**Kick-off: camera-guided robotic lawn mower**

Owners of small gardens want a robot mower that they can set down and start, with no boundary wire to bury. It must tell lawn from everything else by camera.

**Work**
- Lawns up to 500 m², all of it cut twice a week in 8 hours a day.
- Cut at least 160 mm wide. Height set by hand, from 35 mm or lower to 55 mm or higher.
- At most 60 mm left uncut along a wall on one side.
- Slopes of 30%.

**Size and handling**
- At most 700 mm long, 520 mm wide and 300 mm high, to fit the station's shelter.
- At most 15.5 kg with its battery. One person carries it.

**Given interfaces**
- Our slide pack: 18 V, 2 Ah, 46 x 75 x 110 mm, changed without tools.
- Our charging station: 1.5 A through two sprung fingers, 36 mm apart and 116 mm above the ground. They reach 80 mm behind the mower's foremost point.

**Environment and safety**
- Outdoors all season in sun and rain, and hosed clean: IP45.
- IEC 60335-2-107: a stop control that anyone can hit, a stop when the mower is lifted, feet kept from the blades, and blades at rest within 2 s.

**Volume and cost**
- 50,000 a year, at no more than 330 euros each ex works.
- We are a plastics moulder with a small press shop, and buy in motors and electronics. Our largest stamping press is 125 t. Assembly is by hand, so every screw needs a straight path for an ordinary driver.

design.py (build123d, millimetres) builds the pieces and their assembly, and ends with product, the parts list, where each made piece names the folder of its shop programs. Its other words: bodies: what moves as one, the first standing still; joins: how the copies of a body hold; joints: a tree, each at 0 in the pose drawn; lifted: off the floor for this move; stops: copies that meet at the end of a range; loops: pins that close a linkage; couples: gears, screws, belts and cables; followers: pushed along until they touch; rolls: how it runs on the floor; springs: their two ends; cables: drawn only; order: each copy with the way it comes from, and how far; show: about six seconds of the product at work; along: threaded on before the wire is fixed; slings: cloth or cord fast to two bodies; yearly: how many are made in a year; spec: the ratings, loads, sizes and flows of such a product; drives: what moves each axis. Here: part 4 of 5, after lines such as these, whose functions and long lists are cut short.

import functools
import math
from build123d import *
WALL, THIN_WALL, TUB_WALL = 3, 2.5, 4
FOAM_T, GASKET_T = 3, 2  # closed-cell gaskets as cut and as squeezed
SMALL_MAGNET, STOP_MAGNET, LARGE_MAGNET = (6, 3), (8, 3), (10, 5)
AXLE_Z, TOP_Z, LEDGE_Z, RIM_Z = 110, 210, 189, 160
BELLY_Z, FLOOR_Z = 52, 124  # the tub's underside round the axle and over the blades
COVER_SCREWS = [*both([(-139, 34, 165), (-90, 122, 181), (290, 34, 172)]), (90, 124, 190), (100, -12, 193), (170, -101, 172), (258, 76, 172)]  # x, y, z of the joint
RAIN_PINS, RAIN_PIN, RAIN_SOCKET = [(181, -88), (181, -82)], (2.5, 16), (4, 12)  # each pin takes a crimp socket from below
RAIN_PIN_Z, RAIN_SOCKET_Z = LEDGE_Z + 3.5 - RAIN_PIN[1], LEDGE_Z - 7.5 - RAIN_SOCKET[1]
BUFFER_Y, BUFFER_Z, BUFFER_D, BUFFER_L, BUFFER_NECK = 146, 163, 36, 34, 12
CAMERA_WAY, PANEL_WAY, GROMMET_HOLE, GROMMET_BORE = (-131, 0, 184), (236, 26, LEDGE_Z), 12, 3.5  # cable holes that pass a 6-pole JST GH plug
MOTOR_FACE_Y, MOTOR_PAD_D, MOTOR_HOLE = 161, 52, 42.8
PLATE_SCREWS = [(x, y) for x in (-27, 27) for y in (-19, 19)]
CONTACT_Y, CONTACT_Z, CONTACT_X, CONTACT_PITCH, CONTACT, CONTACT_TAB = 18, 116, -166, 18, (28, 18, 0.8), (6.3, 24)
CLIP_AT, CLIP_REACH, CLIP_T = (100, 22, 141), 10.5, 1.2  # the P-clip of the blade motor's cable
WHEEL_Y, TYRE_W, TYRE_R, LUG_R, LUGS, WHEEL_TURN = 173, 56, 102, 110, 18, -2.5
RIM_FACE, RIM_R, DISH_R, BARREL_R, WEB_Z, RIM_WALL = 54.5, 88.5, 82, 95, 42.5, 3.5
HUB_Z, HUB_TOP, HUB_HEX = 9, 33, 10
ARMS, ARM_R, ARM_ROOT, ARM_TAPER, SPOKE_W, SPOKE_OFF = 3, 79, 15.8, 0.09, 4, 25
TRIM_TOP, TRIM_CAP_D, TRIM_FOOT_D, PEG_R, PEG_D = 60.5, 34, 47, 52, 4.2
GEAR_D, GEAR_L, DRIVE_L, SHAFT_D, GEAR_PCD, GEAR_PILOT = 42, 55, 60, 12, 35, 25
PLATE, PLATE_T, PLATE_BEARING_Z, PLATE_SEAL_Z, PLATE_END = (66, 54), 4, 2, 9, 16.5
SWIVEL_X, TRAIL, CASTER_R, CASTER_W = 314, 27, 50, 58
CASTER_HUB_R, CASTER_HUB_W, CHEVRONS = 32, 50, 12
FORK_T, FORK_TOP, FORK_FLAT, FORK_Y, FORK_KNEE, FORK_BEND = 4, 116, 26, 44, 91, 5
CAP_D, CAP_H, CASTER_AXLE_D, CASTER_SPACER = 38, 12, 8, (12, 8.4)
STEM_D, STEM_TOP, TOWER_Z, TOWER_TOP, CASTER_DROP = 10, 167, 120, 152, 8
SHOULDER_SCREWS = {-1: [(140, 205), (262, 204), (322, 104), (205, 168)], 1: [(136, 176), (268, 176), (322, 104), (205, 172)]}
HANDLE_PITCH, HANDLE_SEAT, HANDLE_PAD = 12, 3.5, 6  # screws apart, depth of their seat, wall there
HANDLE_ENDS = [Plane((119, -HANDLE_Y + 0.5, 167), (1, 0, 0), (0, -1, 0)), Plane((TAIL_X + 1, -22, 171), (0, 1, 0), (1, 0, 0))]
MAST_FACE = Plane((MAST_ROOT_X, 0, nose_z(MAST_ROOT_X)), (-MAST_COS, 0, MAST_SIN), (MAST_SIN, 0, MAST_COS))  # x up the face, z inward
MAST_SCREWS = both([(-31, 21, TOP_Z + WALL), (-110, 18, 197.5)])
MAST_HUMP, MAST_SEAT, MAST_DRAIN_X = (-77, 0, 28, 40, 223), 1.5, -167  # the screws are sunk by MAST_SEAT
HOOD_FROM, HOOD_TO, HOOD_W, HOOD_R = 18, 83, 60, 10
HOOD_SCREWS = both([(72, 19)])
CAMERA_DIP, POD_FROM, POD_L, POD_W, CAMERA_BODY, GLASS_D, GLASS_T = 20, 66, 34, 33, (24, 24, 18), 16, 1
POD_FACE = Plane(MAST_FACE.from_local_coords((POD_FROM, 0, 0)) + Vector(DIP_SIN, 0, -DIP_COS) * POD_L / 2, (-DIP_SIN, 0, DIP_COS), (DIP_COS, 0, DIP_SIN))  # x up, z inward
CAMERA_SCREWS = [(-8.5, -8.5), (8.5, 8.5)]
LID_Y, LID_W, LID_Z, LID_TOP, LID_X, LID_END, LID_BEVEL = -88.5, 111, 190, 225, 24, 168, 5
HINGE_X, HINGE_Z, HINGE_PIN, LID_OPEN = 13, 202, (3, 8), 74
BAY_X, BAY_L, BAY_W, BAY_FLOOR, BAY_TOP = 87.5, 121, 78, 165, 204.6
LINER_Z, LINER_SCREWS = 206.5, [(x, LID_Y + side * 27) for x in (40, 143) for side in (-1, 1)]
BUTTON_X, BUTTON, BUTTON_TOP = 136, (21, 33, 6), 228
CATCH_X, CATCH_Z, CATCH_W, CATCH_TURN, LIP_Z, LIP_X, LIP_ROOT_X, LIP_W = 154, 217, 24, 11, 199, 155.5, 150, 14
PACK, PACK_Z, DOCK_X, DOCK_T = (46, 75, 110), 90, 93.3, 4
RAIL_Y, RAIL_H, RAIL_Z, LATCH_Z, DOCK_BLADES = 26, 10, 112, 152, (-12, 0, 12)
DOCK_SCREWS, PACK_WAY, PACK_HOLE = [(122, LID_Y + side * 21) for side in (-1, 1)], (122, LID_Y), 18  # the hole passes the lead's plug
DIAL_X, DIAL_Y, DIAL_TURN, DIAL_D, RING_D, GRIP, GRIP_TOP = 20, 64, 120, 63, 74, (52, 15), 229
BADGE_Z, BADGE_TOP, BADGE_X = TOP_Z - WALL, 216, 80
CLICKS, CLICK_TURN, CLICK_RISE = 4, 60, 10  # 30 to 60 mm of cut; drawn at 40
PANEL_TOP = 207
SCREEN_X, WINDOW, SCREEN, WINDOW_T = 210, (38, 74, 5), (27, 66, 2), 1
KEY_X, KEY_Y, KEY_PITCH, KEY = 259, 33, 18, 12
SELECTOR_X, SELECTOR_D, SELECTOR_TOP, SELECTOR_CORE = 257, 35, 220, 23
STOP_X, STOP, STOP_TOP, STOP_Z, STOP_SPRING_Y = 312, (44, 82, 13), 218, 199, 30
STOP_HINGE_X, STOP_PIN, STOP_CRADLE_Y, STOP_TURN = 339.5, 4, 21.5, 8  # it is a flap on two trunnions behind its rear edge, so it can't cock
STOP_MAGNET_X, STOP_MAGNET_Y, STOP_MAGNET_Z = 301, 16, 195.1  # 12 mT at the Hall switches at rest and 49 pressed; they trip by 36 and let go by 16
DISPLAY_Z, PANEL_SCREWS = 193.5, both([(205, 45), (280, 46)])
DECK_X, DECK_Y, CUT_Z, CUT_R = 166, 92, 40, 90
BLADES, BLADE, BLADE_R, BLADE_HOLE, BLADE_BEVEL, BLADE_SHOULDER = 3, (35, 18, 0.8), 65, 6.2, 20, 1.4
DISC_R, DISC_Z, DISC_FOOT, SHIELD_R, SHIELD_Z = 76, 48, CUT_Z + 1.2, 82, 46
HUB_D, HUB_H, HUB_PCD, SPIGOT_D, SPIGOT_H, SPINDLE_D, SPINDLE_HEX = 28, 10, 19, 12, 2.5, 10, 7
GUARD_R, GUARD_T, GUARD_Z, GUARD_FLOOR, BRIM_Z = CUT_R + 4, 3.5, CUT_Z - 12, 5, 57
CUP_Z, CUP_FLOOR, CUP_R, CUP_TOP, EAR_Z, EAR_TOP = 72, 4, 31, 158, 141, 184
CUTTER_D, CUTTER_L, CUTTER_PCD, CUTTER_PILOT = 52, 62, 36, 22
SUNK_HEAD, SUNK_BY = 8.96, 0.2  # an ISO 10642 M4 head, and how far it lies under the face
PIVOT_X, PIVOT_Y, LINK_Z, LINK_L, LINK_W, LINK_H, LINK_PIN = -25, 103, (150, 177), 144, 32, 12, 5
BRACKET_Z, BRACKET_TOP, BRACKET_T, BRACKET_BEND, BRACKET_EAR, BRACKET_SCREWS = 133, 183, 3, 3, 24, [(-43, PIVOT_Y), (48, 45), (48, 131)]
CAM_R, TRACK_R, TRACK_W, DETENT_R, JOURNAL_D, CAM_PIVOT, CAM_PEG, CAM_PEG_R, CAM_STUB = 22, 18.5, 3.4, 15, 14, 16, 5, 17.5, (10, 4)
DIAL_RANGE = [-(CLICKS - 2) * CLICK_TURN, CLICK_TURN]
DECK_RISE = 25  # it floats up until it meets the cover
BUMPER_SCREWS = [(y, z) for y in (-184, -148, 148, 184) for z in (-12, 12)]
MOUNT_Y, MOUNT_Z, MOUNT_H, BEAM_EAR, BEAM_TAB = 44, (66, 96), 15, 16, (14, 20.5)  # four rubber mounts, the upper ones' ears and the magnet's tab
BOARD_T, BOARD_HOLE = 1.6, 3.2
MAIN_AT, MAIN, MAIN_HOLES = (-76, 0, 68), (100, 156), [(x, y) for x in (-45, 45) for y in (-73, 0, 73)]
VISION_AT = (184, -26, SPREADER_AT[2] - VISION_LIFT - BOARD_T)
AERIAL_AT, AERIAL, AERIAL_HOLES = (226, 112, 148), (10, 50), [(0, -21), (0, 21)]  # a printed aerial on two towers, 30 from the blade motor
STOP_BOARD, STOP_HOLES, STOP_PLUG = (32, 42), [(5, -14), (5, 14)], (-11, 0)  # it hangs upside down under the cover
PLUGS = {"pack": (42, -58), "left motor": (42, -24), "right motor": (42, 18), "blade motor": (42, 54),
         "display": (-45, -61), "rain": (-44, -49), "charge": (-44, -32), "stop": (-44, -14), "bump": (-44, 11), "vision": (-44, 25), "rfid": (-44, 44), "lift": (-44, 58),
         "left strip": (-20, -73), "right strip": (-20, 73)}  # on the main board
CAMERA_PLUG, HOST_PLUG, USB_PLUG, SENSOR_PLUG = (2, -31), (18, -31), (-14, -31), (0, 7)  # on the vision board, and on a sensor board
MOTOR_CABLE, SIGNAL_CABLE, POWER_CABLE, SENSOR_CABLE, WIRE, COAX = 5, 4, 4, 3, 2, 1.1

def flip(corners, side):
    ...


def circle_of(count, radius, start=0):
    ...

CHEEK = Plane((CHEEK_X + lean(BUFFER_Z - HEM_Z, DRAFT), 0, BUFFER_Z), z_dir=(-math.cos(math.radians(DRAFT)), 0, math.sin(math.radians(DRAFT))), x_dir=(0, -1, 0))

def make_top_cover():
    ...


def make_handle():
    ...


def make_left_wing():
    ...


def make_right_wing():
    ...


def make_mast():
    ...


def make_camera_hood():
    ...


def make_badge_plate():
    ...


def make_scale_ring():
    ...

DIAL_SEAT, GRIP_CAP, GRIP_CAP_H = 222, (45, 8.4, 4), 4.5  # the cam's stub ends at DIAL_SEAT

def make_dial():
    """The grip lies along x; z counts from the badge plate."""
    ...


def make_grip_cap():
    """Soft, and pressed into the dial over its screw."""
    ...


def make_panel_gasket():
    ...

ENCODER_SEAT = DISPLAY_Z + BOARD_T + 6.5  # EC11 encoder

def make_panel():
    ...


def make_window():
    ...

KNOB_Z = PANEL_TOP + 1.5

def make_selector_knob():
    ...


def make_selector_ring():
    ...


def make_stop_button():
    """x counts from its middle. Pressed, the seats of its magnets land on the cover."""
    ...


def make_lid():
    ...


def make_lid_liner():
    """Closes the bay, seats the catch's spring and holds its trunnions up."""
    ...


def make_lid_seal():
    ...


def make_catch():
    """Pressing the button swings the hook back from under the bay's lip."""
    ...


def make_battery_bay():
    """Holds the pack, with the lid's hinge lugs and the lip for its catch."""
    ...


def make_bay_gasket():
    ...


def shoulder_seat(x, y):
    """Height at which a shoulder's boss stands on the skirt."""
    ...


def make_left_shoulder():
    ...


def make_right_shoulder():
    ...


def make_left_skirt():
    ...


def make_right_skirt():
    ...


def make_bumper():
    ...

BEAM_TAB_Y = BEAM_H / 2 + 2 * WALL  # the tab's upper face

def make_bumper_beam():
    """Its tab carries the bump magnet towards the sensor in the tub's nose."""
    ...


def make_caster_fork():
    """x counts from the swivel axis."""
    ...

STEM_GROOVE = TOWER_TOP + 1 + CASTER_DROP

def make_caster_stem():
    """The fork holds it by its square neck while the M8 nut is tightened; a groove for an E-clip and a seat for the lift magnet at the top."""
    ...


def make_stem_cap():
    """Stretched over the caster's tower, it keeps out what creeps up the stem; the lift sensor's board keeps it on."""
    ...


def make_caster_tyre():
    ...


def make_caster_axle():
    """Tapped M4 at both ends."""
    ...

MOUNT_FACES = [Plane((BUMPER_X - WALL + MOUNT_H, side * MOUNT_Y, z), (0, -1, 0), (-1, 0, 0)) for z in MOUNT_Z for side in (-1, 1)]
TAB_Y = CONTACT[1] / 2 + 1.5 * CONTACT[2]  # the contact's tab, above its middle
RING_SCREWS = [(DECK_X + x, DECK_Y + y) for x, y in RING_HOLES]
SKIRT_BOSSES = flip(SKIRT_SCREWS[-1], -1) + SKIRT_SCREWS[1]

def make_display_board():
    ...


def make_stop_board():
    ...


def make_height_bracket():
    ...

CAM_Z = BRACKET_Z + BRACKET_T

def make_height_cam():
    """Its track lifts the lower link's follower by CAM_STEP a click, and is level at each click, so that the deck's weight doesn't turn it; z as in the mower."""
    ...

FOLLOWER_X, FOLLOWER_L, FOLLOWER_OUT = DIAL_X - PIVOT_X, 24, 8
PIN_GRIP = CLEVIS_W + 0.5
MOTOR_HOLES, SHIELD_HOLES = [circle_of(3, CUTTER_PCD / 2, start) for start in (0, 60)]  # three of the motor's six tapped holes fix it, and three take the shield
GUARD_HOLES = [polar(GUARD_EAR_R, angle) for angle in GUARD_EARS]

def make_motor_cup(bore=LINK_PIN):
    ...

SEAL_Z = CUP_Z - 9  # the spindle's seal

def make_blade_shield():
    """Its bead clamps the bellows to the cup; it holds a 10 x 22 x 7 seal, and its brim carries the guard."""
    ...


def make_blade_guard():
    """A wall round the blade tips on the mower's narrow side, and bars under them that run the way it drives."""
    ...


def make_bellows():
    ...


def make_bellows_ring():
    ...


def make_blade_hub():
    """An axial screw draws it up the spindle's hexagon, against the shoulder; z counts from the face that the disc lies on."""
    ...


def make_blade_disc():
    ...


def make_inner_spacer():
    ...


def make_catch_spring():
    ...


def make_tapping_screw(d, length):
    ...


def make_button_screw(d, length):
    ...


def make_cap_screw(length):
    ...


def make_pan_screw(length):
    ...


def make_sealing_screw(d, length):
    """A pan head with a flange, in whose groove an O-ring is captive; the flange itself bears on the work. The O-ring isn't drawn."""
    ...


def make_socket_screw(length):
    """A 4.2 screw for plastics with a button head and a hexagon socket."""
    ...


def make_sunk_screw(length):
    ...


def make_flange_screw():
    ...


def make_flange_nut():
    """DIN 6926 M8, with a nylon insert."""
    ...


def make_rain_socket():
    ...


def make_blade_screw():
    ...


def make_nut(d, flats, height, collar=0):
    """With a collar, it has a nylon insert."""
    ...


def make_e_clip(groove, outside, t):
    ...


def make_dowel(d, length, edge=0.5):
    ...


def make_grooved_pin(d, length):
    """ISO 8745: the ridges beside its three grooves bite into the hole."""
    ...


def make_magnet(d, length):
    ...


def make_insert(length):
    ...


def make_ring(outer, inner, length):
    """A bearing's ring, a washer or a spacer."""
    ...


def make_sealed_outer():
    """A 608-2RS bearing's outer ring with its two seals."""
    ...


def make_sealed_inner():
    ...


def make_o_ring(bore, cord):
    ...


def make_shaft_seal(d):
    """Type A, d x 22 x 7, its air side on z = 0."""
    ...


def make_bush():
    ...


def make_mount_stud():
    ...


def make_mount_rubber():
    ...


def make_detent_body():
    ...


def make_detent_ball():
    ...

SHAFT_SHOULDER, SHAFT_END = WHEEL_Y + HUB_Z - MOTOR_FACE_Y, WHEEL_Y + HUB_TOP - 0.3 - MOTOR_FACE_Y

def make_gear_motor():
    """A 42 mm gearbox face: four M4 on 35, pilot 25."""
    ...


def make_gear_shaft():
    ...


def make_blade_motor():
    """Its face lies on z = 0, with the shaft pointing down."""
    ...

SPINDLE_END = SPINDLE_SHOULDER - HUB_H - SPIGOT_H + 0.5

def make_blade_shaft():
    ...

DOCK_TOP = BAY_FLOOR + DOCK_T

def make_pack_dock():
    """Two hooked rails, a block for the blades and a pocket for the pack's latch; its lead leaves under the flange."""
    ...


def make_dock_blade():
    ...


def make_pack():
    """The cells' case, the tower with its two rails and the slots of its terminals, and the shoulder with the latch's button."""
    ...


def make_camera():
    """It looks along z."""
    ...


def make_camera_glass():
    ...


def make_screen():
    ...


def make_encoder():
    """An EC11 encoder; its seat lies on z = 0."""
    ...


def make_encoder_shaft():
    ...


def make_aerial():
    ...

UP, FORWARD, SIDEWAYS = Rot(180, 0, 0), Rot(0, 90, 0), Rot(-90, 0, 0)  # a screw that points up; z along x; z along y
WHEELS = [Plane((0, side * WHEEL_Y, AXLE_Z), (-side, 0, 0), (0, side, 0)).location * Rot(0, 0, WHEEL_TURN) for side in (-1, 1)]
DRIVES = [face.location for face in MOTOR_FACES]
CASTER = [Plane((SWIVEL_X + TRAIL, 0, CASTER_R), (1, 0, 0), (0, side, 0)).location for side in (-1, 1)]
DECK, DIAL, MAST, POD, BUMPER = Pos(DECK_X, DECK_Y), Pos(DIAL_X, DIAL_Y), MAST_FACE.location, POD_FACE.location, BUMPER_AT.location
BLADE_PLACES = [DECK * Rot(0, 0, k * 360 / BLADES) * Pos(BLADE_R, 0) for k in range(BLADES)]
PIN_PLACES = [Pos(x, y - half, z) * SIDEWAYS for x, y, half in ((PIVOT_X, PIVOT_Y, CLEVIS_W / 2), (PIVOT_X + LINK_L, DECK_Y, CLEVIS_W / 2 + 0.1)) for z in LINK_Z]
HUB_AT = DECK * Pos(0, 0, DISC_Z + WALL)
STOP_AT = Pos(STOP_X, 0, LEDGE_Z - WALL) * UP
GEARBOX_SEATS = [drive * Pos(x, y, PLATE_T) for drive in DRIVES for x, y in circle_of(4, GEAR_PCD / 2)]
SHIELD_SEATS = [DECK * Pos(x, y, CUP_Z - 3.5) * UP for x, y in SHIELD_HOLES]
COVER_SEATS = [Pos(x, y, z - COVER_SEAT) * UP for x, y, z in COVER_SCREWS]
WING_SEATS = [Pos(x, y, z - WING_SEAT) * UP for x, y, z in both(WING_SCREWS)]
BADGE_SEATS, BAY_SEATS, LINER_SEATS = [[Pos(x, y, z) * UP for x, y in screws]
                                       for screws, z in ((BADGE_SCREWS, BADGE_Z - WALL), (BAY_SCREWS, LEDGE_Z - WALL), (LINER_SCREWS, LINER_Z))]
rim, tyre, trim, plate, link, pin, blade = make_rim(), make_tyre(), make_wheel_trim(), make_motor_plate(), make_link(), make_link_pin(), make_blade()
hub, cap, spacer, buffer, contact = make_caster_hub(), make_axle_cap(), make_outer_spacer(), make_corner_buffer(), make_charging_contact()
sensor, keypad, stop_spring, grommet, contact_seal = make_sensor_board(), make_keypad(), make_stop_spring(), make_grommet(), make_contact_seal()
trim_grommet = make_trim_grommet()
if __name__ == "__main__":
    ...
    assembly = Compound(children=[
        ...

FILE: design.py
        Pos(AERIAL_AT) * make_aerial(),  # Aerial-1

        *[drive * make_gear_motor() for drive in DRIVES],  # Gear motor
        *[drive * Rot(0, 0, WHEEL_TURN) * make_gear_shaft() for drive in DRIVES],  # Gear motor shaft
        *[drive * plate for drive in DRIVES],  # Motor plate
        *[drive * Pos(0, 0, PLATE_BEARING_Z) * make_ring(21, 15.1, 5) for drive in DRIVES],  # Axle bearing outer
        *[drive * Pos(0, 0, PLATE_BEARING_Z) * make_ring(14.9, 12, 5) for drive in DRIVES],  # Axle bearing inner
        *[drive * Pos(0, 0, PLATE_SEAL_Z + 7) * UP * make_shaft_seal(12) for drive in DRIVES],  # Axle seal
        *[drive * Pos(0, 0, 0.4) * make_o_ring(45, 1.5) for drive in DRIVES],  # Plate O-ring
        *[seat * make_cap_screw(10) for seat in GEARBOX_SEATS],  # Gearbox screw
        *[drive * Pos(x, y, PLATE_T) * make_tapping_screw(4.2, 16) for drive in DRIVES for x, y in PLATE_SCREWS],  # Plate screw
        *[wheel * rim for wheel in WHEELS],  # Rim
        *[wheel * tyre for wheel in WHEELS],  # Tyre
        *[wheel * Pos(x, y, WEB_Z - RIM_WALL + WALL) * trim_grommet for wheel in WHEELS for x, y in circle_of(ARMS, PEG_R, 90)],  # Trim grommet
        *[wheel * trim for wheel in WHEELS],  # Wheel trim
        *[wheel * Pos(0, 0, HUB_TOP) * make_ring(18, 6.4, 1.6) for wheel in WHEELS],  # Wheel washer
        *[wheel * Pos(0, 0, HUB_TOP + 1.6) * make_button_screw(6, 16) for wheel in WHEELS],  # Wheel screw

        *[Pos(SWIVEL_X, 0, z) * turn * make_bush() for z, turn in ((TOWER_Z, UP), (TOWER_TOP, Rot()))],  # Caster bush
        Pos(SWIVEL_X, 0) * make_caster_stem(),  # Caster stem-1

        Pos(SWIVEL_X, 0, STEM_TOP - SMALL_MAGNET[1]) * make_magnet(*SMALL_MAGNET),  # Lift magnet-1
        Pos(SWIVEL_X, 0, STEM_GROOVE) * make_e_clip(8, 16, 1),  # Stem clip-1
        Pos(SWIVEL_X, 0) * make_stem_cap(),  # Stem cap-1
        Pos(SWIVEL_X, 0) * make_caster_fork(),  # Caster fork-1
        Pos(SWIVEL_X, 0, FORK_TOP - FORK_T) * UP * make_flange_nut(),  # Stem nut-1
        CASTER[0] * make_caster_axle(),  # Caster axle-1
        CASTER[0] * make_caster_tyre(),  # Caster tyre-1
        *[side * hub for side in CASTER],  # Caster hub
        *[side * Pos(0, 0, CASTER_HUB_W / 2 - 7) * make_sealed_outer() for side in CASTER],  # Caster bearing outer
        *[side * Pos(0, 0, CASTER_HUB_W / 2 - 7) * make_sealed_inner() for side in CASTER],  # Caster bearing inner
        CASTER[0] * Pos(0, 0, 7 - CASTER_HUB_W / 2) * make_inner_spacer(),  # Inner spacer-1
        *[side * Pos(0, 0, CASTER_HUB_W / 2) * spacer for side in CASTER],  # Outer spacer
        *[side * Pos(0, 0, FORK_Y) * cap for side in CASTER],  # Axle cap
        *[side * Pos(0, 0, FORK_Y + CAP_H - 5) * make_cap_screw(16) for side in CASTER],  # Axle screw

        Pos() * make_height_bracket(),  # Height bracket-1
        *[Pos(x, y, CAM_Z) * make_tapping_screw(4.2, 13) for x, y in BRACKET_SCREWS],  # Bracket screw
        DIAL * Pos(DETENT_R, 0, CAM_Z) * make_detent_body(),  # Detent-1
        DIAL * Pos(DETENT_R, 0, CAM_Z) * make_detent_ball(),  # Detent ball-1
        DIAL * Pos(DETENT_R, 0, BRACKET_Z) * UP * make_nut(5, 8, 2.5),  # Detent nut-1
        DIAL * make_height_cam(),  # Height cam-1
        DIAL * Pos(0, 0, BADGE_Z - 1.3) * make_o_ring(14, 2),  # Cam O-ring-1
        DIAL * Pos(0, 0, TOP_Z) * Rot(0, 0, DIAL_TURN) * make_dial(),  # Dial-1
        DIAL * Pos(0, 0, GRIP_TOP - GRIP_CAP_H) * make_tapping_screw(2.9, 13),  # Dial screw-1
        DIAL * Pos(0, 0, GRIP_TOP - GRIP_CAP_H) * Rot(0, 0, DIAL_TURN) * make_grip_cap(),  # Grip cap-1
        *[Pos(PIVOT_X, PIVOT_Y, z) * link for z in LINK_Z],  # Link
        Pos(DIAL_X, PIVOT_Y - LINK_W / 2 - FOLLOWER_OUT, LINK_Z[0]) * SIDEWAYS * make_grooved_pin(LINK_PIN, FOLLOWER_L),  # Follower-1
        *[place * pin for place in PIN_PLACES],  # Link pin
        *[place * Pos(0, 0, PIN_GRIP) * Rot(0, 0, 90) * make_e_clip(4, 9, 0.7) for place in PIN_PLACES],  # Link clip
        DECK * make_motor_cup(),  # Motor cup-1
        DECK * Pos(0, 0, CUP_Z + CUP_FLOOR) * make_blade_motor(),  # Blade motor-1
        DECK * Pos(0, 0, CUP_Z + CUP_FLOOR) * make_blade_shaft(),  # Blade motor shaft-1
        *[DECK * Pos(x, y, CUP_Z + SUNK_BY) * UP * make_sunk_screw(12) for x, y in MOTOR_HOLES],  # Motor screw
        DECK * make_bellows(),  # Bellows-1
        DECK * make_bellows_ring(),  # Bellows ring-1
        *[Pos(x, y, FLOOR_Z - 4) * UP * make_tapping_screw(3.5, 13) for x, y in RING_SCREWS],  # Ring screw
        DECK * make_blade_shield(),  # Blade shield-1
        DECK * Pos(0, 0, SEAL_Z) * make_shaft_seal(SPINDLE_D),  # Spindle seal-1
        *[seat * make_cap_screw(16) for seat in SHIELD_SEATS],  # Shield screw
        HUB_AT * make_blade_hub(),  # Blade hub-1
        HUB_AT * Pos(0, 0, -SPIGOT_H) * UP * make_flange_screw(),  # Hub screw-1
        DECK * make_blade_disc(),  # Blade disc-1
        *[DECK * Pos(x, y, DISC_Z) * UP * make_button_screw(4, 12) for x, y in circle_of(3, HUB_PCD / 2, 60)],  # Disc screw
        *[place * Pos(0, 0, DISC_FOOT) * UP * make_insert(6) for place in BLADE_PLACES],  # Blade insert
        *[place * Pos(0, 0, DISC_FOOT - BLADE_SHOULDER) * blade for place in BLADE_PLACES],  # Blade
        *[place * Pos(0, 0, DISC_FOOT) * UP * make_blade_screw() for place in BLADE_PLACES],  # Blade screw
        DECK * make_blade_guard(),  # Blade guard-1
        *[DECK * Pos(x, y, BRIM_Z - WALL) * UP * make_tapping_screw(3.5, 13) for x, y in GUARD_HOLES],  # Guard screw

        Pos() * make_top_cover(),  # Top cover-1
        *[seat * make_sealing_screw(4.2, 16) for seat in COVER_SEATS],  # Cover screw
        *[Pos(x, y, RAIN_PIN_Z) * make_dowel(*RAIN_PIN, 0.25) for x, y in RAIN_PINS],  # Rain pin
        *[Pos(x, y, RAIN_SOCKET_Z) * make_rain_socket() for x, y in RAIN_PINS],  # Rain socket
        *[Pos(way) * Pos(0, 0, -WALL) * UP * grommet for way in (PANEL_WAY, CAMERA_WAY)],  # Grommet
        *[CHEEK.location * Pos(side * BUFFER_Y, 0) * buffer for side in (1, -1)],  # Corner buffer
        Pos() * make_left_wing(),  # Left wing-1
        Pos() * make_right_wing(),  # Right wing-1
        *[seat * make_sealing_screw(3.5, 16) for seat in WING_SEATS],  # Wing screw
        Pos() * make_mast(),  # Mast-1
        *[Pos(x, y, z - MAST_SEAT) * make_socket_screw(16) for x, y, z in MAST_SCREWS],  # Mast screw
        POD * Pos(0, 0, WALL) * UP * make_camera(),  # Camera-1
        *[POD * Pos(u, v) * UP * make_pan_screw(8) for u, v in CAMERA_SCREWS],  # Camera screw
        POD * make_camera_glass(),  # Camera glass-1
        MAST * make_camera_hood(),  # Camera hood-1
        *[MAST * Pos(u, v) * UP * make_tapping_screw(4.2, 32) for u, v in HOOD_SCREWS],  # Hood screw
        Pos() * make_badge_plate(),  # Badge plate-1
        *[seat * make_sealing_screw(2.9, 9.5) for seat in BADGE_SEATS],  # Badge screw
        DIAL * Pos(0, 0, TOP_Z) * make_scale_ring(),  # Scale ring-1
        Pos() * make_handle(),  # Handle-1
        *[end.location * Pos(side * HANDLE_PITCH / 2, 0, -HANDLE_SEAT) * make_socket_screw(16) for end in HANDLE_ENDS for side in (-1, 1)],  # Handle screw

        Pos(0, 0, LEDGE_Z) * make_panel_gasket(),  # Panel gasket-1
        Pos() * make_panel(),  # Panel-1
        *[Pos(x, y, LEDGE_Z - WALL) * UP * make_tapping_screw(2.9, 16) for x, y in PANEL_SCREWS],  # Panel screw
        Pos(SCREEN_X, 0, PANEL_TOP - WINDOW_T) * make_window(),  # Window-1
        *[Pos(KEY_X, side * KEY_Y, PANEL_TOP - WALL) * keypad for side in (-1, 1)],  # Keypad
        Pos(0, 0, DISPLAY_Z) * make_display_board(),  # Display board-1
        Pos(SCREEN_X, 0, DISPLAY_Z + BOARD_T) * make_screen(),  # Screen-1
        Pos(SELECTOR_X, 0, ENCODER_SEAT) * make_encoder(),  # Encoder-1
        Pos(SELECTOR_X, 0, ENCODER_SEAT) * make_encoder_shaft(),  # Encoder shaft-1
        Pos(SELECTOR_X, 0, ENCODER_SEAT + 1) * make_o_ring(7, 2),  # Encoder O-ring-1
        Pos(SELECTOR_X, 0, KNOB_Z) * make_selector_knob(),  # Selector knob-1
        Pos(SELECTOR_X, 0, KNOB_Z) * make_selector_ring(),  # Selector ring-1
        Pos(STOP_X, 0) * make_stop_button(),  # Stop button-1
        *[Pos(STOP_MAGNET_X, side * STOP_MAGNET_Y, STOP_MAGNET_Z) * make_magnet(*STOP_MAGNET) for side in (-1, 1)],  # Stop magnet
        STOP_AT * make_stop_board(),  # Stop board-1
        *[STOP_AT * Pos(x, y, BOARD_T) * make_tapping_screw(2.9, 9.5) for x, y in STOP_HOLES],  # Stop screw
        *[Pos(STOP_X, side * STOP_SPRING_Y, LEDGE_Z) * stop_spring for side in (-1, 1)],  # Stop spring

        Pos(0, 0, LEDGE_Z) * make_bay_gasket(),  # Bay gasket-1
        Pos() * make_battery_bay(),  # Battery bay-1
        *[seat * make_sealing_screw(2.9, 13) for seat in BAY_SEATS],  # Bay screw
        Pos(*PACK_WAY, BAY_FLOOR - 0.4) * make_o_ring(20, 1.5),  # Dock O-ring-1
        Pos() * make_pack_dock(),  # Pack dock-1
        *[Pos(DOCK_X - RAIL_H / 2, LID_Y + y, RAIL_Z) * make_dock_blade() for y in DOCK_BLADES],  # Dock blade
        *[Pos(x, y, DOCK_TOP) * make_tapping_screw(2.9, 9.5) for x, y in DOCK_SCREWS],  # Dock screw
        Pos() * make_pack(),  # Battery pack-1
        Pos() * make_lid(),  # Lid-1
        *[Pos(HINGE_X, LID_Y + side * LID_W / 2, HINGE_Z) * Rot(side * 90, 0, 0) * Pos(0, 0, 0.6) * make_grooved_pin(*HINGE_PIN) for side in (-1, 1)],  # Hinge pin
        Pos() * make_catch(),  # Catch-1
        Pos(BUTTON_X, LID_Y, LINER_Z + THIN_WALL) * make_catch_spring(),  # Catch spring-1
        Pos() * make_lid_liner(),  # Lid liner-1
        *[seat * make_sealing_screw(2.9, 13) for seat in LINER_SEATS],  # Liner screw
        Pos(0, 0, LINER_Z - FOAM_T) * make_lid_seal(),  # Lid seal-1

        Pos() * make_left_skirt(),  # Left skirt-1
        Pos() * make_right_skirt(),  # Right skirt-1
        Pos() * make_left_shoulder(),  # Left shoulder-1
        Pos() * make_right_shoulder(),  # Right shoulder-1
        *[Pos(x, side * y, shoulder_seat(x, y) - 4) * UP * make_tapping_screw(3.5, 13) for side in (-1, 1) for x, y in SHOULDER_SCREWS[side]],  # Shoulder screw
        *[Pos(x, y, FLOOR_Z - WALL) * UP * make_tapping_screw(4.2, 13) for x, y in SKIRT_BOSSES],  # Skirt screw
        *[face.location * make_insert(8) for face in MOUNT_FACES],  # Mount insert
        *[face.location * make_mount_stud() for face in MOUNT_FACES],  # Mount stud
        *[face.location * make_mount_rubber() for face in MOUNT_FACES],  # Mount rubber
        *[face.location * Pos(0, 0, MOUNT_H) * UP * make_mount_stud() for face in MOUNT_FACES],  # Mount plate
        *[face.location * Pos(0, 0, MOUNT_H + WALL) * make_nut(4, 7, 3.2, 1.8) for face in MOUNT_FACES],  # Mount nut
        BUMPER * make_bumper_beam(),  # Bumper beam-1
        BUMPER * Pos(0, BEAM_TAB_Y - WALL - LARGE_MAGNET[1], 5.5 - BEAM_TAB[1]) * SIDEWAYS * make_magnet(*LARGE_MAGNET),  # Bump magnet-1
        BUMPER * make_bumper(),  # Bumper-1
        *[BUMPER * Pos(y, z, WALL) * UP * make_tapping_screw(3.5, 13) for y, z in BUMPER_SCREWS],  # Bumper screw
    ])


# ---------------------------------------------------------------- Product

CHARCOAL, BLACK, ORANGE, RED = "#3a3a3c plastic", "#262627 plastic", "#f47421 plastic", "#ee2222 plastic"
MADE = [("ASA", CHARCOAL, ["Top cover", "Camera hood", "Badge plate", "Dial", "Panel", "Selector knob", "Lid", "Lid liner", "Battery bay", "Left shoulder", "Right shoulder"]),
        ("ASA", BLACK, ["Wheel trim"]), ("ASA", ORANGE, ["Left wing", "Right wing"]), ("ASA", RED, ["Stop button"]),
        ("PP-GF30", BLACK, ["Tub", "Motor cup", "Blade shield", "Blade guard", "Bellows ring"]),
        ("PP-GF30", ORANGE, ["Rim", "Caster hub", "Left skirt", "Right skirt"]), ("PP", BLACK, ["Bumper"]), ("PA6-GF30", BLACK, ["Link", "Blade disc"]),
        ("acetal (POM)", "white plastic", ["Height cam"]), ("acetal (POM)", ORANGE, ["Catch"]),
        ("PC", "clear", ["Window"]), ("TPE", BLACK, ["Tyre"]), ("rubber EPDM", ORANGE, ["Grip cap"]),
        ("rubber EPDM", "black rubber", ["Caster tyre", "Bellows", "Stem cap", "Contact seal", "Grommet", "Trim grommet"]),
        ("foam", "black rubber", ["Main seal", "Bay gasket", "Panel gasket", "Lid seal"]),  # closed-cell EPDM
        ("rubber EPDM", RED, ["Corner buffer"]), ("rubber EPDM", CHARCOAL, ["Keypad"]),
        ("aluminium A380", "#d4d6d8 paint", ["Mast", "Handle"]), ("aluminium A380", "aluminium", ["Motor plate"]), ("zinc", "chrome", ["Axle cap", "Scale ring", "Selector ring"]),
        ("structural steel S355", "zinc steel", ["Caster fork"]), ("steel DC01", "zinc steel", ["Height bracket"]), ("steel DC01", "#262627 paint", ["Bumper beam"]),
        ("bolt steel 23MnB4", "zinc steel", ["Caster stem"]), ("cold-heading steel C10C", "zinc steel", ["Link pin"]),
        ("stainless steel 303", "stainless steel", ["Caster axle"]), ("aluminium 6061-T6", "aluminium", ["Blade hub", "Inner spacer", "Outer spacer"]),
        ("aluminium 6063-T6", "aluminium", ["Heat spreader"]),
        ("stainless steel 420", "stainless steel", ["Blade"]), ("brass C260", "nickel", ["Charging contact"]),
        ("stainless steel 304", "stainless steel", ["Stop spring", "Catch spring"]),
        ("FR4", "green plastic", ["Main board", "Vision board", "Display board", "Stop board", "Sensor board"])]
# Machine screws and the mounts' studs carry a locking patch. Stainless: the rain pins and all screws outside the hull.
STANDARD = {"TAPPING 2.9x9.5": ["Board screw", "Dock screw", "Stop screw"], "TAPPING 2.9x13": ["Dial screw"], "TAPPING 2.9x16": ["Panel screw"],
            "TAPPING 3.5x9.5": ["Contact screw"], "TAPPING 3.5x13": ["Spreader screw", "Ring screw", "Guard screw", "Shoulder screw", "Bumper screw"],
            "TAPPING 4.2x13": ["Bracket screw", "Clip screw", "Skirt screw"], "TAPPING 4.2x16": ["Plate screw"], "TAPPING 4.2x32": ["Hood screw"],
            "ISO7045 M3x8": ["Camera screw"], "ISO7045 M3x12": ["Vision screw"], "ISO10642 M4x12": ["Motor screw"], "ISO4762 M4x16": ["Axle screw"],
            "ISO10511 M4": ["Mount nut"], "ISO4035 M5": ["Detent nut"], "ISO7380 M4x12": ["Disc screw"], "ISO7380 M6x16": ["Wheel screw"],
            "DIN6799 4": ["Link clip"], "DIN6799 8": ["Stem clip"], "ISO2338 2.5x16": ["Rain pin"],
            "INSERT M4x6": ["Blade insert"], "INSERT M4x8": ["Mount insert"], "MAGNET 6x3": ["Lift magnet"], "MAGNET 8x3": ["Stop magnet"], "MAGNET 10x5": ["Bump magnet"],
            "ORING 45x1.5": ["Plate O-ring"], "ORING 14x2": ["Cam O-ring"], "ORING 7x2": ["Encoder O-ring"], "ORING 20x1.5": ["Dock O-ring"],
            "ORING 11x1.5": ["Vent O-ring"], "ORING 23x1.5": ["USB O-ring"], "BEARING 6801": ["Axle bearing outer", "Axle bearing inner"]}
# Screws that pass through the hull have a captive O-ring under the head: d, length, grams
SEALING = {"Badge screw": (2.9, 9.5, 0.7), "Bay screw": (2.9, 13, 0.9), "Liner screw": (2.9, 13, 0.9), "Wing screw": (3.5, 16, 1.6), "Cover screw": (4.2, 16, 2.5)}
DOCK = "dock for a 20 V slide pack, with rails and three 20 A blade terminals"
GEAR_MOTOR = "brushless planetary gear motor 42 mm, 18 V 25 W, 120:1, 30 rpm, 4 N m, with Hall sensors"
BLADE_MOTOR = "brushless motor 52 mm, 18 V 45 W, 2800 rpm, with Hall sensors"
MOUNT, DETENT = "rubber buffer mount 15 x 15 M4, two studs 10 mm", "ball plunger M5 x 12, slot, steel, 6 to 12 N"
ENCODER, CASTER_BEARING = "EC11 incremental encoder with detents and push switch, 15 mm knurled shaft, sealed", "sealed ball bearing 608-2RS, 8 x 22 x 7"
PITCH = {3: 0.5, 4: 0.7, 5: 0.8, 6: 1, 8: 1.25, 2.9: -1.1, 3.5: -1.3, 4.2: -1.4}  # negative: it forms its own thread


def thread(d, start, end, male=False):
    return {"male": male, "d": d, "pitch": PITCH[d], "from": list(start), "to": list(end)}


def tapped(d, places, z0, z1):
    return [thread(d, (x, y, z0), (x, y, z1)) for x, y in places]


def unit(name, material, finish, grams, **more):
    return {"bought": name, "material": material, "finish": finish, "grams": grams, **more}


def screw_unit(name, d, length, grams):
    return unit(name, "stainless steel", "stainless steel", grams, threads=[thread(d, (0, 0, 0), (0, 0, -length), True)])


PIECES = {name: {"folder": name.lower().replace(" ", "_"), "material": material, "finish": finish} for material, finish, names in MADE for name in names}
PIECES.update({name: {"bought": size} for size, names in STANDARD.items() for name in names})
PIECES.update({name: screw_unit(f"sealing screw for plastics {d} x {length}, pan head with captive O-ring", d, length, grams) for name, (d, length, grams) in SEALING.items()})
PIECES.update({name: screw_unit(f"sealing socket cap screw M4 x {length}, A2-70, with captive O-ring", 4, length, grams)  # its head bears on the work, not on the O-ring
               for name, length, grams in (("Gearbox screw", 10, 1.9), ("Shield screw", 16, 2.4))})
PIECES.update({name: screw_unit("screw for plastics 4.2 x 16, button head with hexagon socket", 4.2, 16, 1.8) for name in ("Mast screw", "Handle screw")})
PIECES.update({name: unit(MOUNT, "zinc steel", "zinc steel", 2.9, threads=[thread(4, (0, 0, 0), (0, 0, -10), True)]) for name in ("Mount stud", "Mount plate")})
PIECES.update({
    "Gear motor": unit(GEAR_MOTOR, "steel", "zinc steel", 980, threads=tapped(4, circle_of(4, GEAR_PCD / 2), 0, -8)),
    "Gear motor shaft": unit(GEAR_MOTOR, "hardened steel", "steel", 50, threads=tapped(6, [(0, 0)], SHAFT_END, SHAFT_END - 17)),
    "Blade motor": unit(BLADE_MOTOR, "steel", "blackened steel", 690, threads=tapped(4, MOTOR_HOLES + SHIELD_HOLES, 0, 10)),
    "Blade motor shaft": unit(BLADE_MOTOR, "hardened steel", "steel", 42, threads=tapped(4, [(0, 0)], SPINDLE_END, SPINDLE_END + 14)),
    "Hub screw": screw_unit("flanged button screw ISO 7380-2 M4 x 12", 4, 12, 1.9),
    "Stem nut": unit("flange nut with nylon insert DIN 6926 M8", "steel, class 8", "zinc steel", 8.5, threads=tapped(8, [(0, 0)], 0, 9.4)),
    "Rain socket": unit("crimp socket contact for a 2.5 mm pin, insulated", "brass", "black plastic", 0.8),
    "Blade screw": screw_unit("mower blade screw M4 x 5.5, shoulder 6 x 1.4", 4, 5.5, 2),
    "Battery pack": unit("lithium-ion slide pack 20 V max, 18 V 2 Ah, with protection board and thermistor", "PC-ABS", BLACK, 400),
    "Pack dock": unit(DOCK, "PA6", BLACK, 44), "Dock blade": unit(DOCK, "brass", "nickel", 0.5),
    "Camera": unit("full HD HDR camera module, 140 degree M12 lens, 5 V 0.8 W, IP67", "aluminium", BLACK, 25, threads=tapped(3, flip(CAMERA_SCREWS, -1), 0, -7)),
    "Camera glass": unit("cover glass 16 x 1, coated", "glass", "clear", 0.5),
    "Compute module": unit("compute module Radxa CM3 (RK3566 with NPU, 2 GB, 16 GB eMMC, Wi-Fi and Bluetooth), 5 V 3 W", "FR4", "green plastic", 12),
    "Aerial": unit("printed aerial 2.4 GHz, 50 x 10, screw-mounted, with U.FL lead", "FR4", "green plastic", 1.5),
    "Screen": unit("graphic LCD 132 x 48 with backlight, SPI, 3.3 V 0.15 W", "glass", "#9a9c9c plastic", 22),
    "RFID reader": unit("RFID reader module 125 kHz with coil, 5 V 0.3 W", "FR4", "green plastic", 14),
    "Encoder": unit(ENCODER, "zinc steel", "zinc steel", 4.5), "Encoder shaft": unit(ENCODER, "aluminium", "aluminium", 1.05),
    "Caster bearing outer": unit(CASTER_BEARING, "hardened steel", "steel", 7.5), "Caster bearing inner": unit(CASTER_BEARING, "hardened steel", "steel", 4.5),
    "USB socket": unit("USB-A panel socket, snap-in for a 22 mm hole, with sealing cap, IP67", "PA6", BLACK, 14),
    "Thermal pad": unit("thermal pad 16 x 16 x 2, 5 W/mK", "silicone", "grey rubber", 1.5),
    "Vent": unit("snap-in pressure vent for a 10 mm hole, IP67", "PA6", BLACK, 1),
    "Axle seal": unit("rotary shaft seal 12 x 22 x 7, type A, nbr", "rubber", "black rubber", 4.1),
    "Spindle seal": unit("rotary shaft seal 10 x 22 x 7, type A, nbr", "rubber", "black rubber", 4.4),
    "Caster bush": unit("flanged plain bush 10 x 12 x 10, flange 18, acetal", "acetal (POM)", "dark grey plastic", 0.71),
    "Board spacer": unit("aluminium round spacer M3 x 6, plain, outside 6", "aluminium", "aluminium", 0.33),
    "Wheel washer": unit("large washer ISO7093 M6 x 18", "stainless steel", "stainless steel", 2.8),
    "Hinge pin": unit("grooved pin ISO 8745 3 x 8", "stainless steel", "stainless steel", 0.43),
    "Follower": unit("grooved pin ISO 8745 5 x 24", "stainless steel", "stainless steel", 3.6),
    "Strip sensor": unit("fluxgate magnetometer module, 2 mT, analogue output, 3.3 V 0.05 W", "FR4", "green plastic", 5),
    "Cable clip": unit("nylon P-clip 5 mm, 10 wide, M4, black", "pa6", "black plastic", 0.6, flexible=True),
    "Mount rubber": unit(MOUNT, "rubber, 55 shore a", "black", 2.4, flexible=True),
    "Detent": unit(DETENT, "mild steel", "blackened steel", 1.4, threads=[thread(5, (0, 0, -12), (0, 0, 0), True)]),
    "Detent ball": unit(DETENT, "hardened steel", "hardened steel", 0.11)})


def copies(name, last, first=1):
    return [f"{name}-{k}" for k in range(first, last + 1)]


def one(*names, k=1):
    return [f"{name}-{k}" for name in names]


def pairs(*names):
    return one(*names) + one(*names, k=2)


def put(what, way=None, travel=30, **more):
    return {"put": [what] if isinstance(what, str) else what, **({"from": list(way), "travel": travel} if way else {}), **more}


def group(name, steps, way=None, travel=30, **more):
    return [{"group": name, "steps": steps}, put("@" + name, way, travel, **more)]


def hinge(name, on, moves, at, axis, **more):
    return {"name": name, "type": "hinge", "on": on, "moves": moves, "at": list(at), "axis": list(axis), **more}


ABOVE, BELOW, AHEAD, BEHIND, LEFT, RIGHT = (0, 0, 1), (0, 0, -1), (-1, 0, 0), (1, 0, 0), (0, -1, 0), (0, 1, 0)
INSIDE_MAST, OUTSIDE_MAST, INSIDE_POD, OUTSIDE_POD = [tuple(way * face.z_dir) for face in (MAST_FACE, POD_FACE) for way in (1, -1)]
SIDES = [(1, "left", LEFT, RIGHT), (2, "right", RIGHT, LEFT)]  # copy, name, outward, inward
LIFT_RANGE = [round(math.degrees(math.asin(rise / LINK_L)), 2) for rise in (-CLICK_RISE, DECK_RISE)]
REAR_PIVOT = [(PIVOT_X + LINK_L, DECK_Y, z) for z in LINK_Z]

ORDER = [put("Tub-1"), put(copies("Mount insert", 4), AHEAD), put("Caster bush-1", BELOW), put("Caster bush-2", ABOVE),
         *group("vent", [put("Vent-1"), put("Vent O-ring-1", ABOVE)], BELOW), *group("USB", [put("USB socket-1"), put("USB O-ring-1", ABOVE)], BELOW),
         *group("stem", [put("Caster stem-1"), put("Lift magnet-1", ABOVE)], BELOW, 70), put("Stem clip-1", AHEAD, 14), put("Stem cap-1", ABOVE),
         put(pairs("Sensor board", "Strip sensor") + one("RFID reader", "Main board", "Aerial"), ABOVE, 140), put(copies("Board screw", 18), ABOVE),
         *[step for k in (1, 2) for step in group(f"contact {k}", [put(f"Charging contact-{k}"), put(f"Contact seal-{k}", BEHIND)], AHEAD, 40)],
         put(copies("Contact screw", 4), AHEAD)]
for k, side, out, back in SIDES:
    ORDER += [*group(f"{side} drive", [put(f"Motor plate-{k}"), put(one("Axle bearing outer", "Axle bearing inner", k=k), back), put(f"Plate O-ring-{k}", back),
                                       put(one("Gear motor", "Gear motor shaft", k=k), back, 60),  # a tube through the empty seal seat backs the bearing's inner ring
                                       put(copies("Gearbox screw", 4 * k, 4 * k - 3), out), put(f"Axle seal-{k}", out, 45)], out, 130),
              put(copies("Plate screw", 4 * k, 4 * k - 3), out)]
ORDER += [
    *group("vision unit", [put("Heat spreader-1"), put(["Thermal pad-1", *copies("Board spacer", 4)], BELOW),
                           *group("vision board", [put("Vision board-1"), put("Compute module-1", ABOVE)], BELOW), put(copies("Vision screw", 4), BELOW)], ABOVE, 60),
    put(copies("Spreader screw", 4), ABOVE),
    *group("linkage", [put("Height bracket-1"), put(one("Detent", "Detent ball"), BELOW), put("Detent nut-1", BELOW), put("Height cam-1", ABOVE),
                       *group("lower link", [put("Link-1"), put("Follower-1", LEFT)], ABOVE, 90),
                       put("Link-2", ABOVE, 60),
                       *group("cutter", [put("Motor cup-1"), put(one("Blade motor", "Blade motor shaft"), ABOVE, 140), put(copies("Motor screw", 3), BELOW)], BEHIND, 40),
                       put(copies("Link pin", 4), LEFT, 50), put(copies("Link clip", 4), ABOVE, 12)], ABOVE, 160),
    put(copies("Bracket screw", 3), ABOVE), put("Cable clip-1", ABOVE), put("Clip screw-1", ABOVE), put("Main seal-1", ABOVE),
    *group("cover", [
        put("Top cover-1"), put([*copies("Rain pin", 2), "Cam O-ring-1"], ABOVE), put(copies("Rain socket", 2), BELOW), put(copies("Corner buffer", 2), AHEAD),
        *group("badge", [put("Badge plate-1"), put("Scale ring-1", ABOVE)], ABOVE), put(copies("Badge screw", 3), BELOW),
        put(one("Left wing", "Right wing"), ABOVE, 50), put(copies("Wing screw", 6), BELOW),
        *group("mast", [put("Mast-1"), put("Camera-1", INSIDE_POD, 45), put(copies("Camera screw", 2), OUTSIDE_POD),
                        put("Camera glass-1", OUTSIDE_POD), put("Camera hood-1", INSIDE_MAST, 80),
                        put(copies("Hood screw", 2), OUTSIDE_MAST, 40)], ABOVE, 50), put(copies("Mast screw", 4), ABOVE),
        put("Stop board-1", BELOW), put(copies("Stop screw", 2), BELOW), put([*copies("Stop spring", 2), "Panel gasket-1"], ABOVE),
        *group("display", [put("Display board-1"), put("Screen-1", ABOVE), put(one("Encoder", "Encoder shaft"), ABOVE), put("Encoder O-ring-1", ABOVE)], ABOVE),
        *group("stop", [put("Stop button-1"), put(copies("Stop magnet", 2), BELOW)], ABOVE),
        *group("panel", [put("Panel-1"), put("Window-1", ABOVE), put(copies("Keypad", 2), BELOW)], ABOVE, 40), put(copies("Panel screw", 4), BELOW),
        put(copies("Grommet", 2), BELOW),  # round the leads, whose plugs have passed the bare holes
        *group("selector", [put("Selector knob-1"), put("Selector ring-1", BELOW)], ABOVE), put("Bay gasket-1", ABOVE),
        *group("bay", [put("Battery bay-1"), put("Dock O-ring-1", ABOVE, 60), put(["Pack dock-1", *copies("Dock blade", 3)], ABOVE, 120), put(copies("Dock screw", 2), ABOVE),
                       put("Battery pack-1", ABOVE, 120),
                       *group("lid", [put("Lid-1"), put("Catch-1", BELOW, 45), put("Catch spring-1", BELOW, 45), put("Lid liner-1", BELOW),
                                      put(copies("Liner screw", 4), BELOW), put("Lid seal-1", BELOW)], path=[[3, 0, 0], [0, 0, 40]]),
                       put("Hinge pin-1", LEFT), put("Hinge pin-2", RIGHT)], ABOVE, 130), put(copies("Bay screw", 4), BELOW)], ABOVE, 120),
    put(copies("Cover screw", len(COVER_SCREWS)), BELOW, 150),
    put("Dial-1", path=[[0, 0, 12.5], [40, 0, 0], [0, 0, 30]]), put("Dial screw-1", ABOVE), put("Grip cap-1", ABOVE),
    put("Handle-1", ABOVE, 60), put(copies("Handle screw", 2), LEFT), put(copies("Handle screw", 4, 3), BEHIND),
    put("Bellows-1", BELOW, 90), put("Bellows ring-1", BELOW, 90), put(copies("Ring screw", 4), BELOW),
    put("Caster fork-1", BELOW), put("Stem nut-1", BELOW),
    *group("caster wheel", [put("Caster tyre-1"), put("Caster hub-1", LEFT), put("Caster hub-2", RIGHT),
                            put(one("Caster bearing outer", "Caster bearing inner"), LEFT), put("Inner spacer-1", RIGHT, 50),
                            put(one("Caster bearing outer", "Caster bearing inner", k=2), RIGHT)], BELOW, 100),
    put(copies("Outer spacer", 2), BELOW, 60), put("Caster axle-1", LEFT, 100), put("Axle cap-1", LEFT, 10),
    put("Axle cap-2", RIGHT, 10), put("Axle screw-1", LEFT, 22), put("Axle screw-2", RIGHT, 22),
    *[put(one("Mount stud", "Mount rubber", "Mount plate", k=k), AHEAD) for k in (1, 2, 3, 4)],
    *group("beam", [put("Bumper beam-1"), put("Bump magnet-1", BELOW, 10)], AHEAD), put(copies("Mount nut", 4), AHEAD),
    put("Bumper-1", AHEAD), put(copies("Bumper screw", 8), BEHIND, 20)]
for k, side, out, back in SIDES:
    ORDER += [*group(f"{side} guard", [put(f"{side.title()} skirt-1"), put(f"{side.title()} shoulder-1", ABOVE), put(copies("Shoulder screw", 4 * k, 4 * k - 3), BELOW, 80)],
                     path=[[0, 0, -12], [0, 200 * out[1], 0]]),
              put(copies("Skirt screw", 3 * k, 3 * k - 2), BELOW),
              *group(f"{side} wheel", [put(f"Rim-{k}"), put(f"Tyre-{k}", in_place="poured"),  # injected round the rim in its own mould
                                       put(copies("Trim grommet", 3 * k, 3 * k - 2), out)], out, 50),
              put(f"Wheel washer-{k}", out), put(f"Wheel screw-{k}", out), put(f"Wheel trim-{k}", out)]
ORDER += [
    *group("shield", [put("Blade shield-1"), put("Spindle seal-1", BELOW)], BELOW, 40), put(copies("Shield screw", 3), BELOW),
    put("Blade hub-1", BELOW), put("Hub screw-1", BELOW),
    *group("disc", [put("Blade disc-1"), put(copies("Blade insert", 3), BELOW), put(copies("Blade", 3), BELOW), put(copies("Blade screw", 3), BELOW)], BELOW),
    put(copies("Disc screw", 3), BELOW), put("Blade guard-1", BELOW, 40), put(copies("Guard screw", 3), BELOW)]


def socket(at, place):
    """The spot on a board's top where a cable ends."""
    return at[0] + place[0], at[1] + place[1], at[2] + BOARD_T


def cable(d, *points):
    """Points are (place, direction), on the chassis unless a body follows."""
    return {"d": d, "finish": "black rubber", "through": [[body[0] if body else "chassis", list(place), list(way)] for place, way, *body in points]}


def to_main(name, height):
    x, y, z = socket(MAIN_AT, PLUGS[name])
    return [((x, y, z + height), BELOW), ((x, y, z), BELOW)]


def looped(name, z, length=60):
    """A lead from the cover lies in an S over the main board, 200 longer than its way, and then drops to its socket."""
    x, y, floor = socket(MAIN_AT, PLUGS[name])
    bends = [(16, 48, AHEAD), (4, 36, LEFT), (16, 24, BEHIND), (16 + length, 24, BEHIND), (28 + length, 12, LEFT), (16 + length, 0, AHEAD), (16, 0, AHEAD)]
    return [*[((x + u, y + v, z), way) for u, v, way in bends], *to_main(name, z - 16 - floor)]


def tab(side):
    return CONTACT_X + CONTACT_TAB[1], side * CONTACT_Y, CONTACT_Z + TAB_Y


product = {
    "name": "Camera-guided robotic lawn mower",
    "yearly": 50000,
    "pieces": PIECES,

    "bodies": {
        "chassis": ["Tub-1"],
        **{f"{side} wheel": one("Gear motor shaft", "Axle bearing inner", "Rim", "Tyre", "Wheel trim",
                                "Wheel washer", "Wheel screw", k=k) + copies("Trim grommet", 3 * k, 3 * k - 2)
           for k, side, _, _ in SIDES},
        "caster fork": one("Caster stem", "Lift magnet", "Stem clip", "Caster fork", "Stem nut", "Caster axle",
                           "Inner spacer") + pairs("Caster bearing inner", "Outer spacer", "Axle cap", "Axle screw"),
        "caster wheel": one("Caster tyre") + pairs("Caster hub", "Caster bearing outer"),
        "height cam": one("Height cam", "Dial", "Dial screw", "Grip cap"), "detent ball": ["Detent ball-1"],
        "lower link": ["Link-1", "Follower-1"], "upper link": ["Link-2"],
        "deck": one("Motor cup", "Blade motor", "Blade shield", "Blade guard", "Spindle seal") + copies("Motor screw", 3) + copies("Shield screw", 3) + copies("Guard screw", 3)
        + copies("Link pin", 4, 3) + copies("Link clip", 4, 3),
        "blade disc": one("Blade motor shaft", "Blade hub", "Hub screw", "Blade disc") + copies("Disc screw", 3) + copies("Blade insert", 3) + copies("Blade screw", 3),
        **{f"blade {k}": [f"Blade-{k}"] for k in (1, 2, 3)},
        "lid": one("Lid", "Lid liner", "Lid seal", "Catch spring") + copies("Liner screw", 4), "catch": ["Catch-1"],
        "stop button": ["Stop button-1", *copies("Stop magnet", 2)], "selector": one("Encoder shaft", "Selector knob", "Selector ring")},
    "joins": [
        *[[f"{a}-{k}", f"{b}-{k}", how] for k in (1, 2) for a, b, how in [
            ("Tyre", "Rim", "overmould"), ("Axle bearing outer", "Motor plate", "press"), ("Axle seal", "Motor plate", "press"),
            ("Caster bearing outer", "Caster hub", "press"),
            ("Rain socket", "Rain pin", "press"), ("Axle bearing inner", "Gear motor shaft", "press")]],  # a push fit, shut in between the gearbox and the plate's shoulder
        *[[f"{a}-{k}", f"{b}-1", how] for k in (1, 2) for a, b, how in [
            ("Caster bush", "Tub", "press"), ("Caster hub", "Caster tyre", "press"), ("Rain pin", "Top cover", "glue"), ("Corner buffer", "Top cover", "snap"),
            ("Grommet", "Top cover", "snap"), ("Hinge pin", "Battery bay", "press"), ("Keypad", "Panel", "glue"), ("Stop magnet", "Stop button", "glue"),
            ("Contact seal", "Tub", "press")]],
        *[join for k in range(1, 7) for join in ([f"Trim grommet-{k}", f"Rim-{(k + 2) // 3}", "snap"], [f"Wheel trim-{(k + 2) // 3}", f"Trim grommet-{k}", "press"])],
        *[[f"Mount insert-{k}", "Tub-1", "press"] for k in (1, 2, 3, 4)], *[[f"Blade insert-{k}", "Blade disc-1", "press"] for k in (1, 2, 3)],  # knurled, and melted in
        *[[f"Link clip-{k}", f"Link pin-{k}", "snap"] for k in (1, 2, 3, 4)],
        *[[f"{a}-1", f"{b}-1", how] for a, b, how in [
            ("Vent", "Tub", "snap"), ("USB socket", "Tub", "snap"), ("Stem clip", "Caster stem", "snap"), ("Stem cap", "Tub", "press"),
            ("Lift magnet", "Caster stem", "glue"), ("Bump magnet", "Bumper beam", "glue"), ("Follower", "Link", "press"), ("Spindle seal", "Blade shield", "press"),
            ("Grip cap", "Dial", "press"), ("Scale ring", "Badge plate", "glue"), ("Camera glass", "Mast", "glue"), ("Window", "Panel", "glue"),
            ("Screen", "Display board", "solder"), ("Encoder", "Display board", "solder"), ("Selector knob", "Encoder shaft", "press"),
            ("Selector ring", "Selector knob", "glue"), ("Lid seal", "Lid liner", "glue"),
            ("Compute module", "Vision board", "solder"),
            ("Thermal pad", "Heat spreader", "glue"),  # it sticks by its own tack, and the processor squeezes it
            ("Battery pack", "Pack dock", "snap")]]],  # the pack's own latch, which its button draws back
    "joints": [
        *[hinge(f"{side} wheel", "chassis", f"{side} wheel", (0, out[1] * WHEEL_Y, AXLE_Z), LEFT) for _, side, out, _ in SIDES],
        {"name": "caster", "type": "turn-slide", "on": "chassis", "moves": "caster fork", "at": [SWIVEL_X, 0, TOWER_Z],
         "axis": list(BELOW), "range": {"slide": [0, CASTER_DROP]}, "lifted": True},
        hinge("caster wheel", "caster fork", "caster wheel", (SWIVEL_X + TRAIL, 0, CASTER_R), LEFT),
        hinge("height dial", "chassis", "height cam", (DIAL_X, DIAL_Y, TOP_Z), ABOVE, range=DIAL_RANGE, holds_by=["Detent ball-1", "Height cam-1"]),
        {"name": "detent", "type": "slide", "on": "chassis", "moves": "detent ball", "at": [DIAL_X + DETENT_R, DIAL_Y, CAM_Z], "axis": list(BELOW), "range": [0, 0.9]},
        hinge("deck float", "chassis", "lower link", (PIVOT_X, PIVOT_Y, LINK_Z[0]), LEFT, range=LIFT_RANGE),
        hinge("upper link", "chassis", "upper link", (PIVOT_X, PIVOT_Y, LINK_Z[1]), LEFT),
        hinge("deck pivot", "lower link", "deck", REAR_PIVOT[0], LEFT),
        hinge("blade disc", "deck", "blade disc", (DECK_X, DECK_Y, DISC_Z), ABOVE),
        *[hinge(f"blade {k + 1}", "blade disc", f"blade {k + 1}", (DECK_X + x, DECK_Y + y, CUT_Z), ABOVE, holds_by="load") for k, (x, y) in enumerate(circle_of(BLADES, BLADE_R))],
        hinge("lid", "chassis", "lid", (HINGE_X, LID_Y, HINGE_Z), LEFT, range=[0, LID_OPEN], after={"catch": CATCH_TURN}, holds_by=["Catch-1", "Battery bay-1"]),
        hinge("catch", "lid", "catch", (CATCH_X, LID_Y, CATCH_Z), LEFT, range=[0, CATCH_TURN]),
        hinge("stop", "chassis", "stop button", (STOP_HINGE_X, 0, STOP_Z), LEFT, range=[0, STOP_TURN]),
        hinge("selector", "chassis", "selector", (SELECTOR_X, 0, SELECTOR_TOP), ABOVE, holds_by=["Encoder shaft-1", "Encoder-1"])],
    "stops": [{"joint": joint, "at": at, "between": one(a, b)} for joint, at, a, b in [
        *[("height dial", end, "Height cam", "Height bracket") for end in DIAL_RANGE], ("deck float", LIFT_RANGE[1], "Motor cup", "Top cover"), ("stop", 0, "Stop button", "Panel"),
        ("stop", STOP_TURN, "Stop button", "Top cover"), ("catch", 0, "Catch", "Lid"), ("caster.slide", 0, "Caster stem", "Caster bush")]]
        + [{"joint": "caster.slide", "at": CASTER_DROP, "between": ["Stem clip-1", "Caster bush-2"]}],
    "loops": [{"between": ["upper link", "deck"], "at": list(REAR_PIVOT[1]), "axis": list(LEFT)}],
    # No gears: the two links and the cup's ears are a parallelogram, so the links swing alike and the deck stays level
    "couples": [{"follows": "upper link", "drive": "deck float", "ratio": 1, "between": ["Link-2", "Link pin-4"]},
                {"follows": "deck pivot", "drive": "deck float", "ratio": -1, "between": ["Link pin-4", "Link-2"]}],
    "followers": [{"joint": "deck float", "between": ["Follower-1", "Height cam-1"], "toward": -1},
                  {"joint": "detent", "between": ["Detent ball-1", "Height cam-1"], "toward": -1}],
    "slings": [["Bellows-1", "chassis", "deck"]],  # it folds between the two, but never comes taut and carries nothing
    "springs": [*[{"copy": f"Stop spring-{k}", "from": ["chassis", [STOP_X, out[1] * STOP_SPRING_Y, LEDGE_Z]],
                   "to": ["stop button", [STOP_X, out[1] * STOP_SPRING_Y, STOP_TOP - THIN_WALL]]} for k, _, out, _ in SIDES],
                {"copy": "Catch spring-1", "from": ["lid", [BUTTON_X, LID_Y, LINER_Z + THIN_WALL]], "to": ["catch", [BUTTON_X, LID_Y, BUTTON_TOP - 2.2]]}],
    "drives": [*[{"joint": f"{side} wheel", "by": one("Gear motor", "Gear motor shaft", k=k), "rated": 4, "peak": 8, "speed": 180} for k, side, _, _ in SIDES],
               {"joint": "blade disc", "by": one("Blade motor", "Blade motor shaft"), "rated": 0.15, "peak": 0.3, "speed": 16800}],
    "rolls": {"along": list(AHEAD), "wheels": [["left wheel", "Tyre-1"], ["right wheel", "Tyre-2"], ["caster wheel", "Caster tyre-1"]]},
    # Rails: 18 V from the pack (20 V full, 2 Ah), 12.5 A peak, on two pairs of 8.5 A contacts and a 15 A blade fuse; 5 V 3 A from the main board's step-down converter,
    # which the pack or the station feeds; 3.3 V 0.8 A from its regulator. The power key or the station wakes the converter, and the controller holds it on.
    # Charging: 1.5 A through a 3 A fuse, a transistor switch, a shunt and a diode. The controller reads the station's voltage, the current and the pack's thermistor,
    # and closes the switch only between 0 and 45 C; with the pack out it stays open, and the bridges are dead.
    # Wheel motors: 18 V, 1.4 A rated and 3 A peak each; blade motor: 3.1 A rated and 6 A peak. Each has an MC33035 (12 V), which commutates from the Hall sensors and
    # limits the current, six 35 A transistors and a shunt, and one cable with three phases and five Hall wires (5 V) to an 8-pole 8.5 A plug.
    # Stop button: its two magnets trip two Hall switches (5 V) on the stop board. Either one, or any broken wire of their cable, clears a flip-flop, and all three
    # drivers then switch off and, after a dead time, short their motors' phases, past the controller, until the start key is pressed.
    # They brake too while the controller is reset.
    # Lift, bump and strip sensors: 3.3 V, one cable each to the controller's inputs; rain pins: two wires to a plug on the main board, which also carries the beeper.
    # Display, keys and encoder: 3.3 V, a serial line and the lines of the power key and the start key in the display cable.
    # Vision board: 5 V 0.8 A and a serial line; camera and USB socket for updates: 5 V and a data pair each from the vision board; its aerial: a coaxial lead.
    # RFID reader: 5 V and a serial line. Every lead from the cover has a service loop, so that the cover can be lifted 200 clear for plugging.
    "cables": [
        cable(POWER_CABLE, ((*PACK_WAY, BAY_FLOOR), BELOW), ((114, -76, 150), (-0.5, 1, 0)), ((107, -56, 149), (-0.3, 1, 0)), ((90, -38, 149), AHEAD), ((-98, -34, 140), AHEAD),
              ((-110, -46, 140), LEFT), ((-98, -58, 140), BEHIND), ((-50, -58, 140), BEHIND), *to_main("pack", 54)),
        *[cable(MOTOR_CABLE, ((0, out[1] * (MOTOR_FACE_Y - GEAR_L - DRIVE_L), AXLE_Z), back), ((-17, PLUGS[f"{side} motor"][1] + 3 * out[1], AXLE_Z), AHEAD),
                *to_main(f"{side} motor", 23))
          for _, side, out, back in SIDES],
        cable(MOTOR_CABLE, ((DECK_X, DECK_Y, CUP_Z + CUP_FLOOR + CUTTER_L), ABOVE, "deck"),
              ((DECK_X + 2, DECK_Y - 28, CUP_TOP + 8), LEFT, "deck"), *[((CLIP_AT[0] + x, CLIP_AT[1], CLIP_AT[2] + CLIP_T + MOTOR_CABLE / 2), AHEAD) for x in (12, -12)],
              ((-8, 32, 143), (-1, 0.4, 0)), *to_main("blade motor", 46)),
        cable(SIGNAL_CABLE, (POD_FACE.from_local_coords((0, 0, WALL + CAMERA_BODY[2])), INSIDE_POD), (MAST_FACE.from_local_coords((HOOD_FROM + 8, 0, 17)), -MAST_FACE.x_dir),
              ((-162, 0, 201), (1, 0, -0.35)), ((-146, 0, 199), BEHIND), (CAMERA_WAY, BELOW), ((*CAMERA_WAY[:2], 178), BELOW),
              ((-124, 16, 164), (0.3, 1, 0)), ((-112, 68, 166), RIGHT), ((-96, 84, 166), BEHIND), ((-64, 84, 166), BEHIND), ((-48, 68, 168), LEFT), ((-48, -16, 178), LEFT),
              ((-32, -32, 179), BEHIND), ((150, -33, 179), BEHIND), ((176, -46, 178), (1, -1, -0.2)), (Vector(socket(VISION_AT, CAMERA_PLUG)) + Vector(0, 0, 16), BELOW),
              (socket(VISION_AT, CAMERA_PLUG), BELOW)),
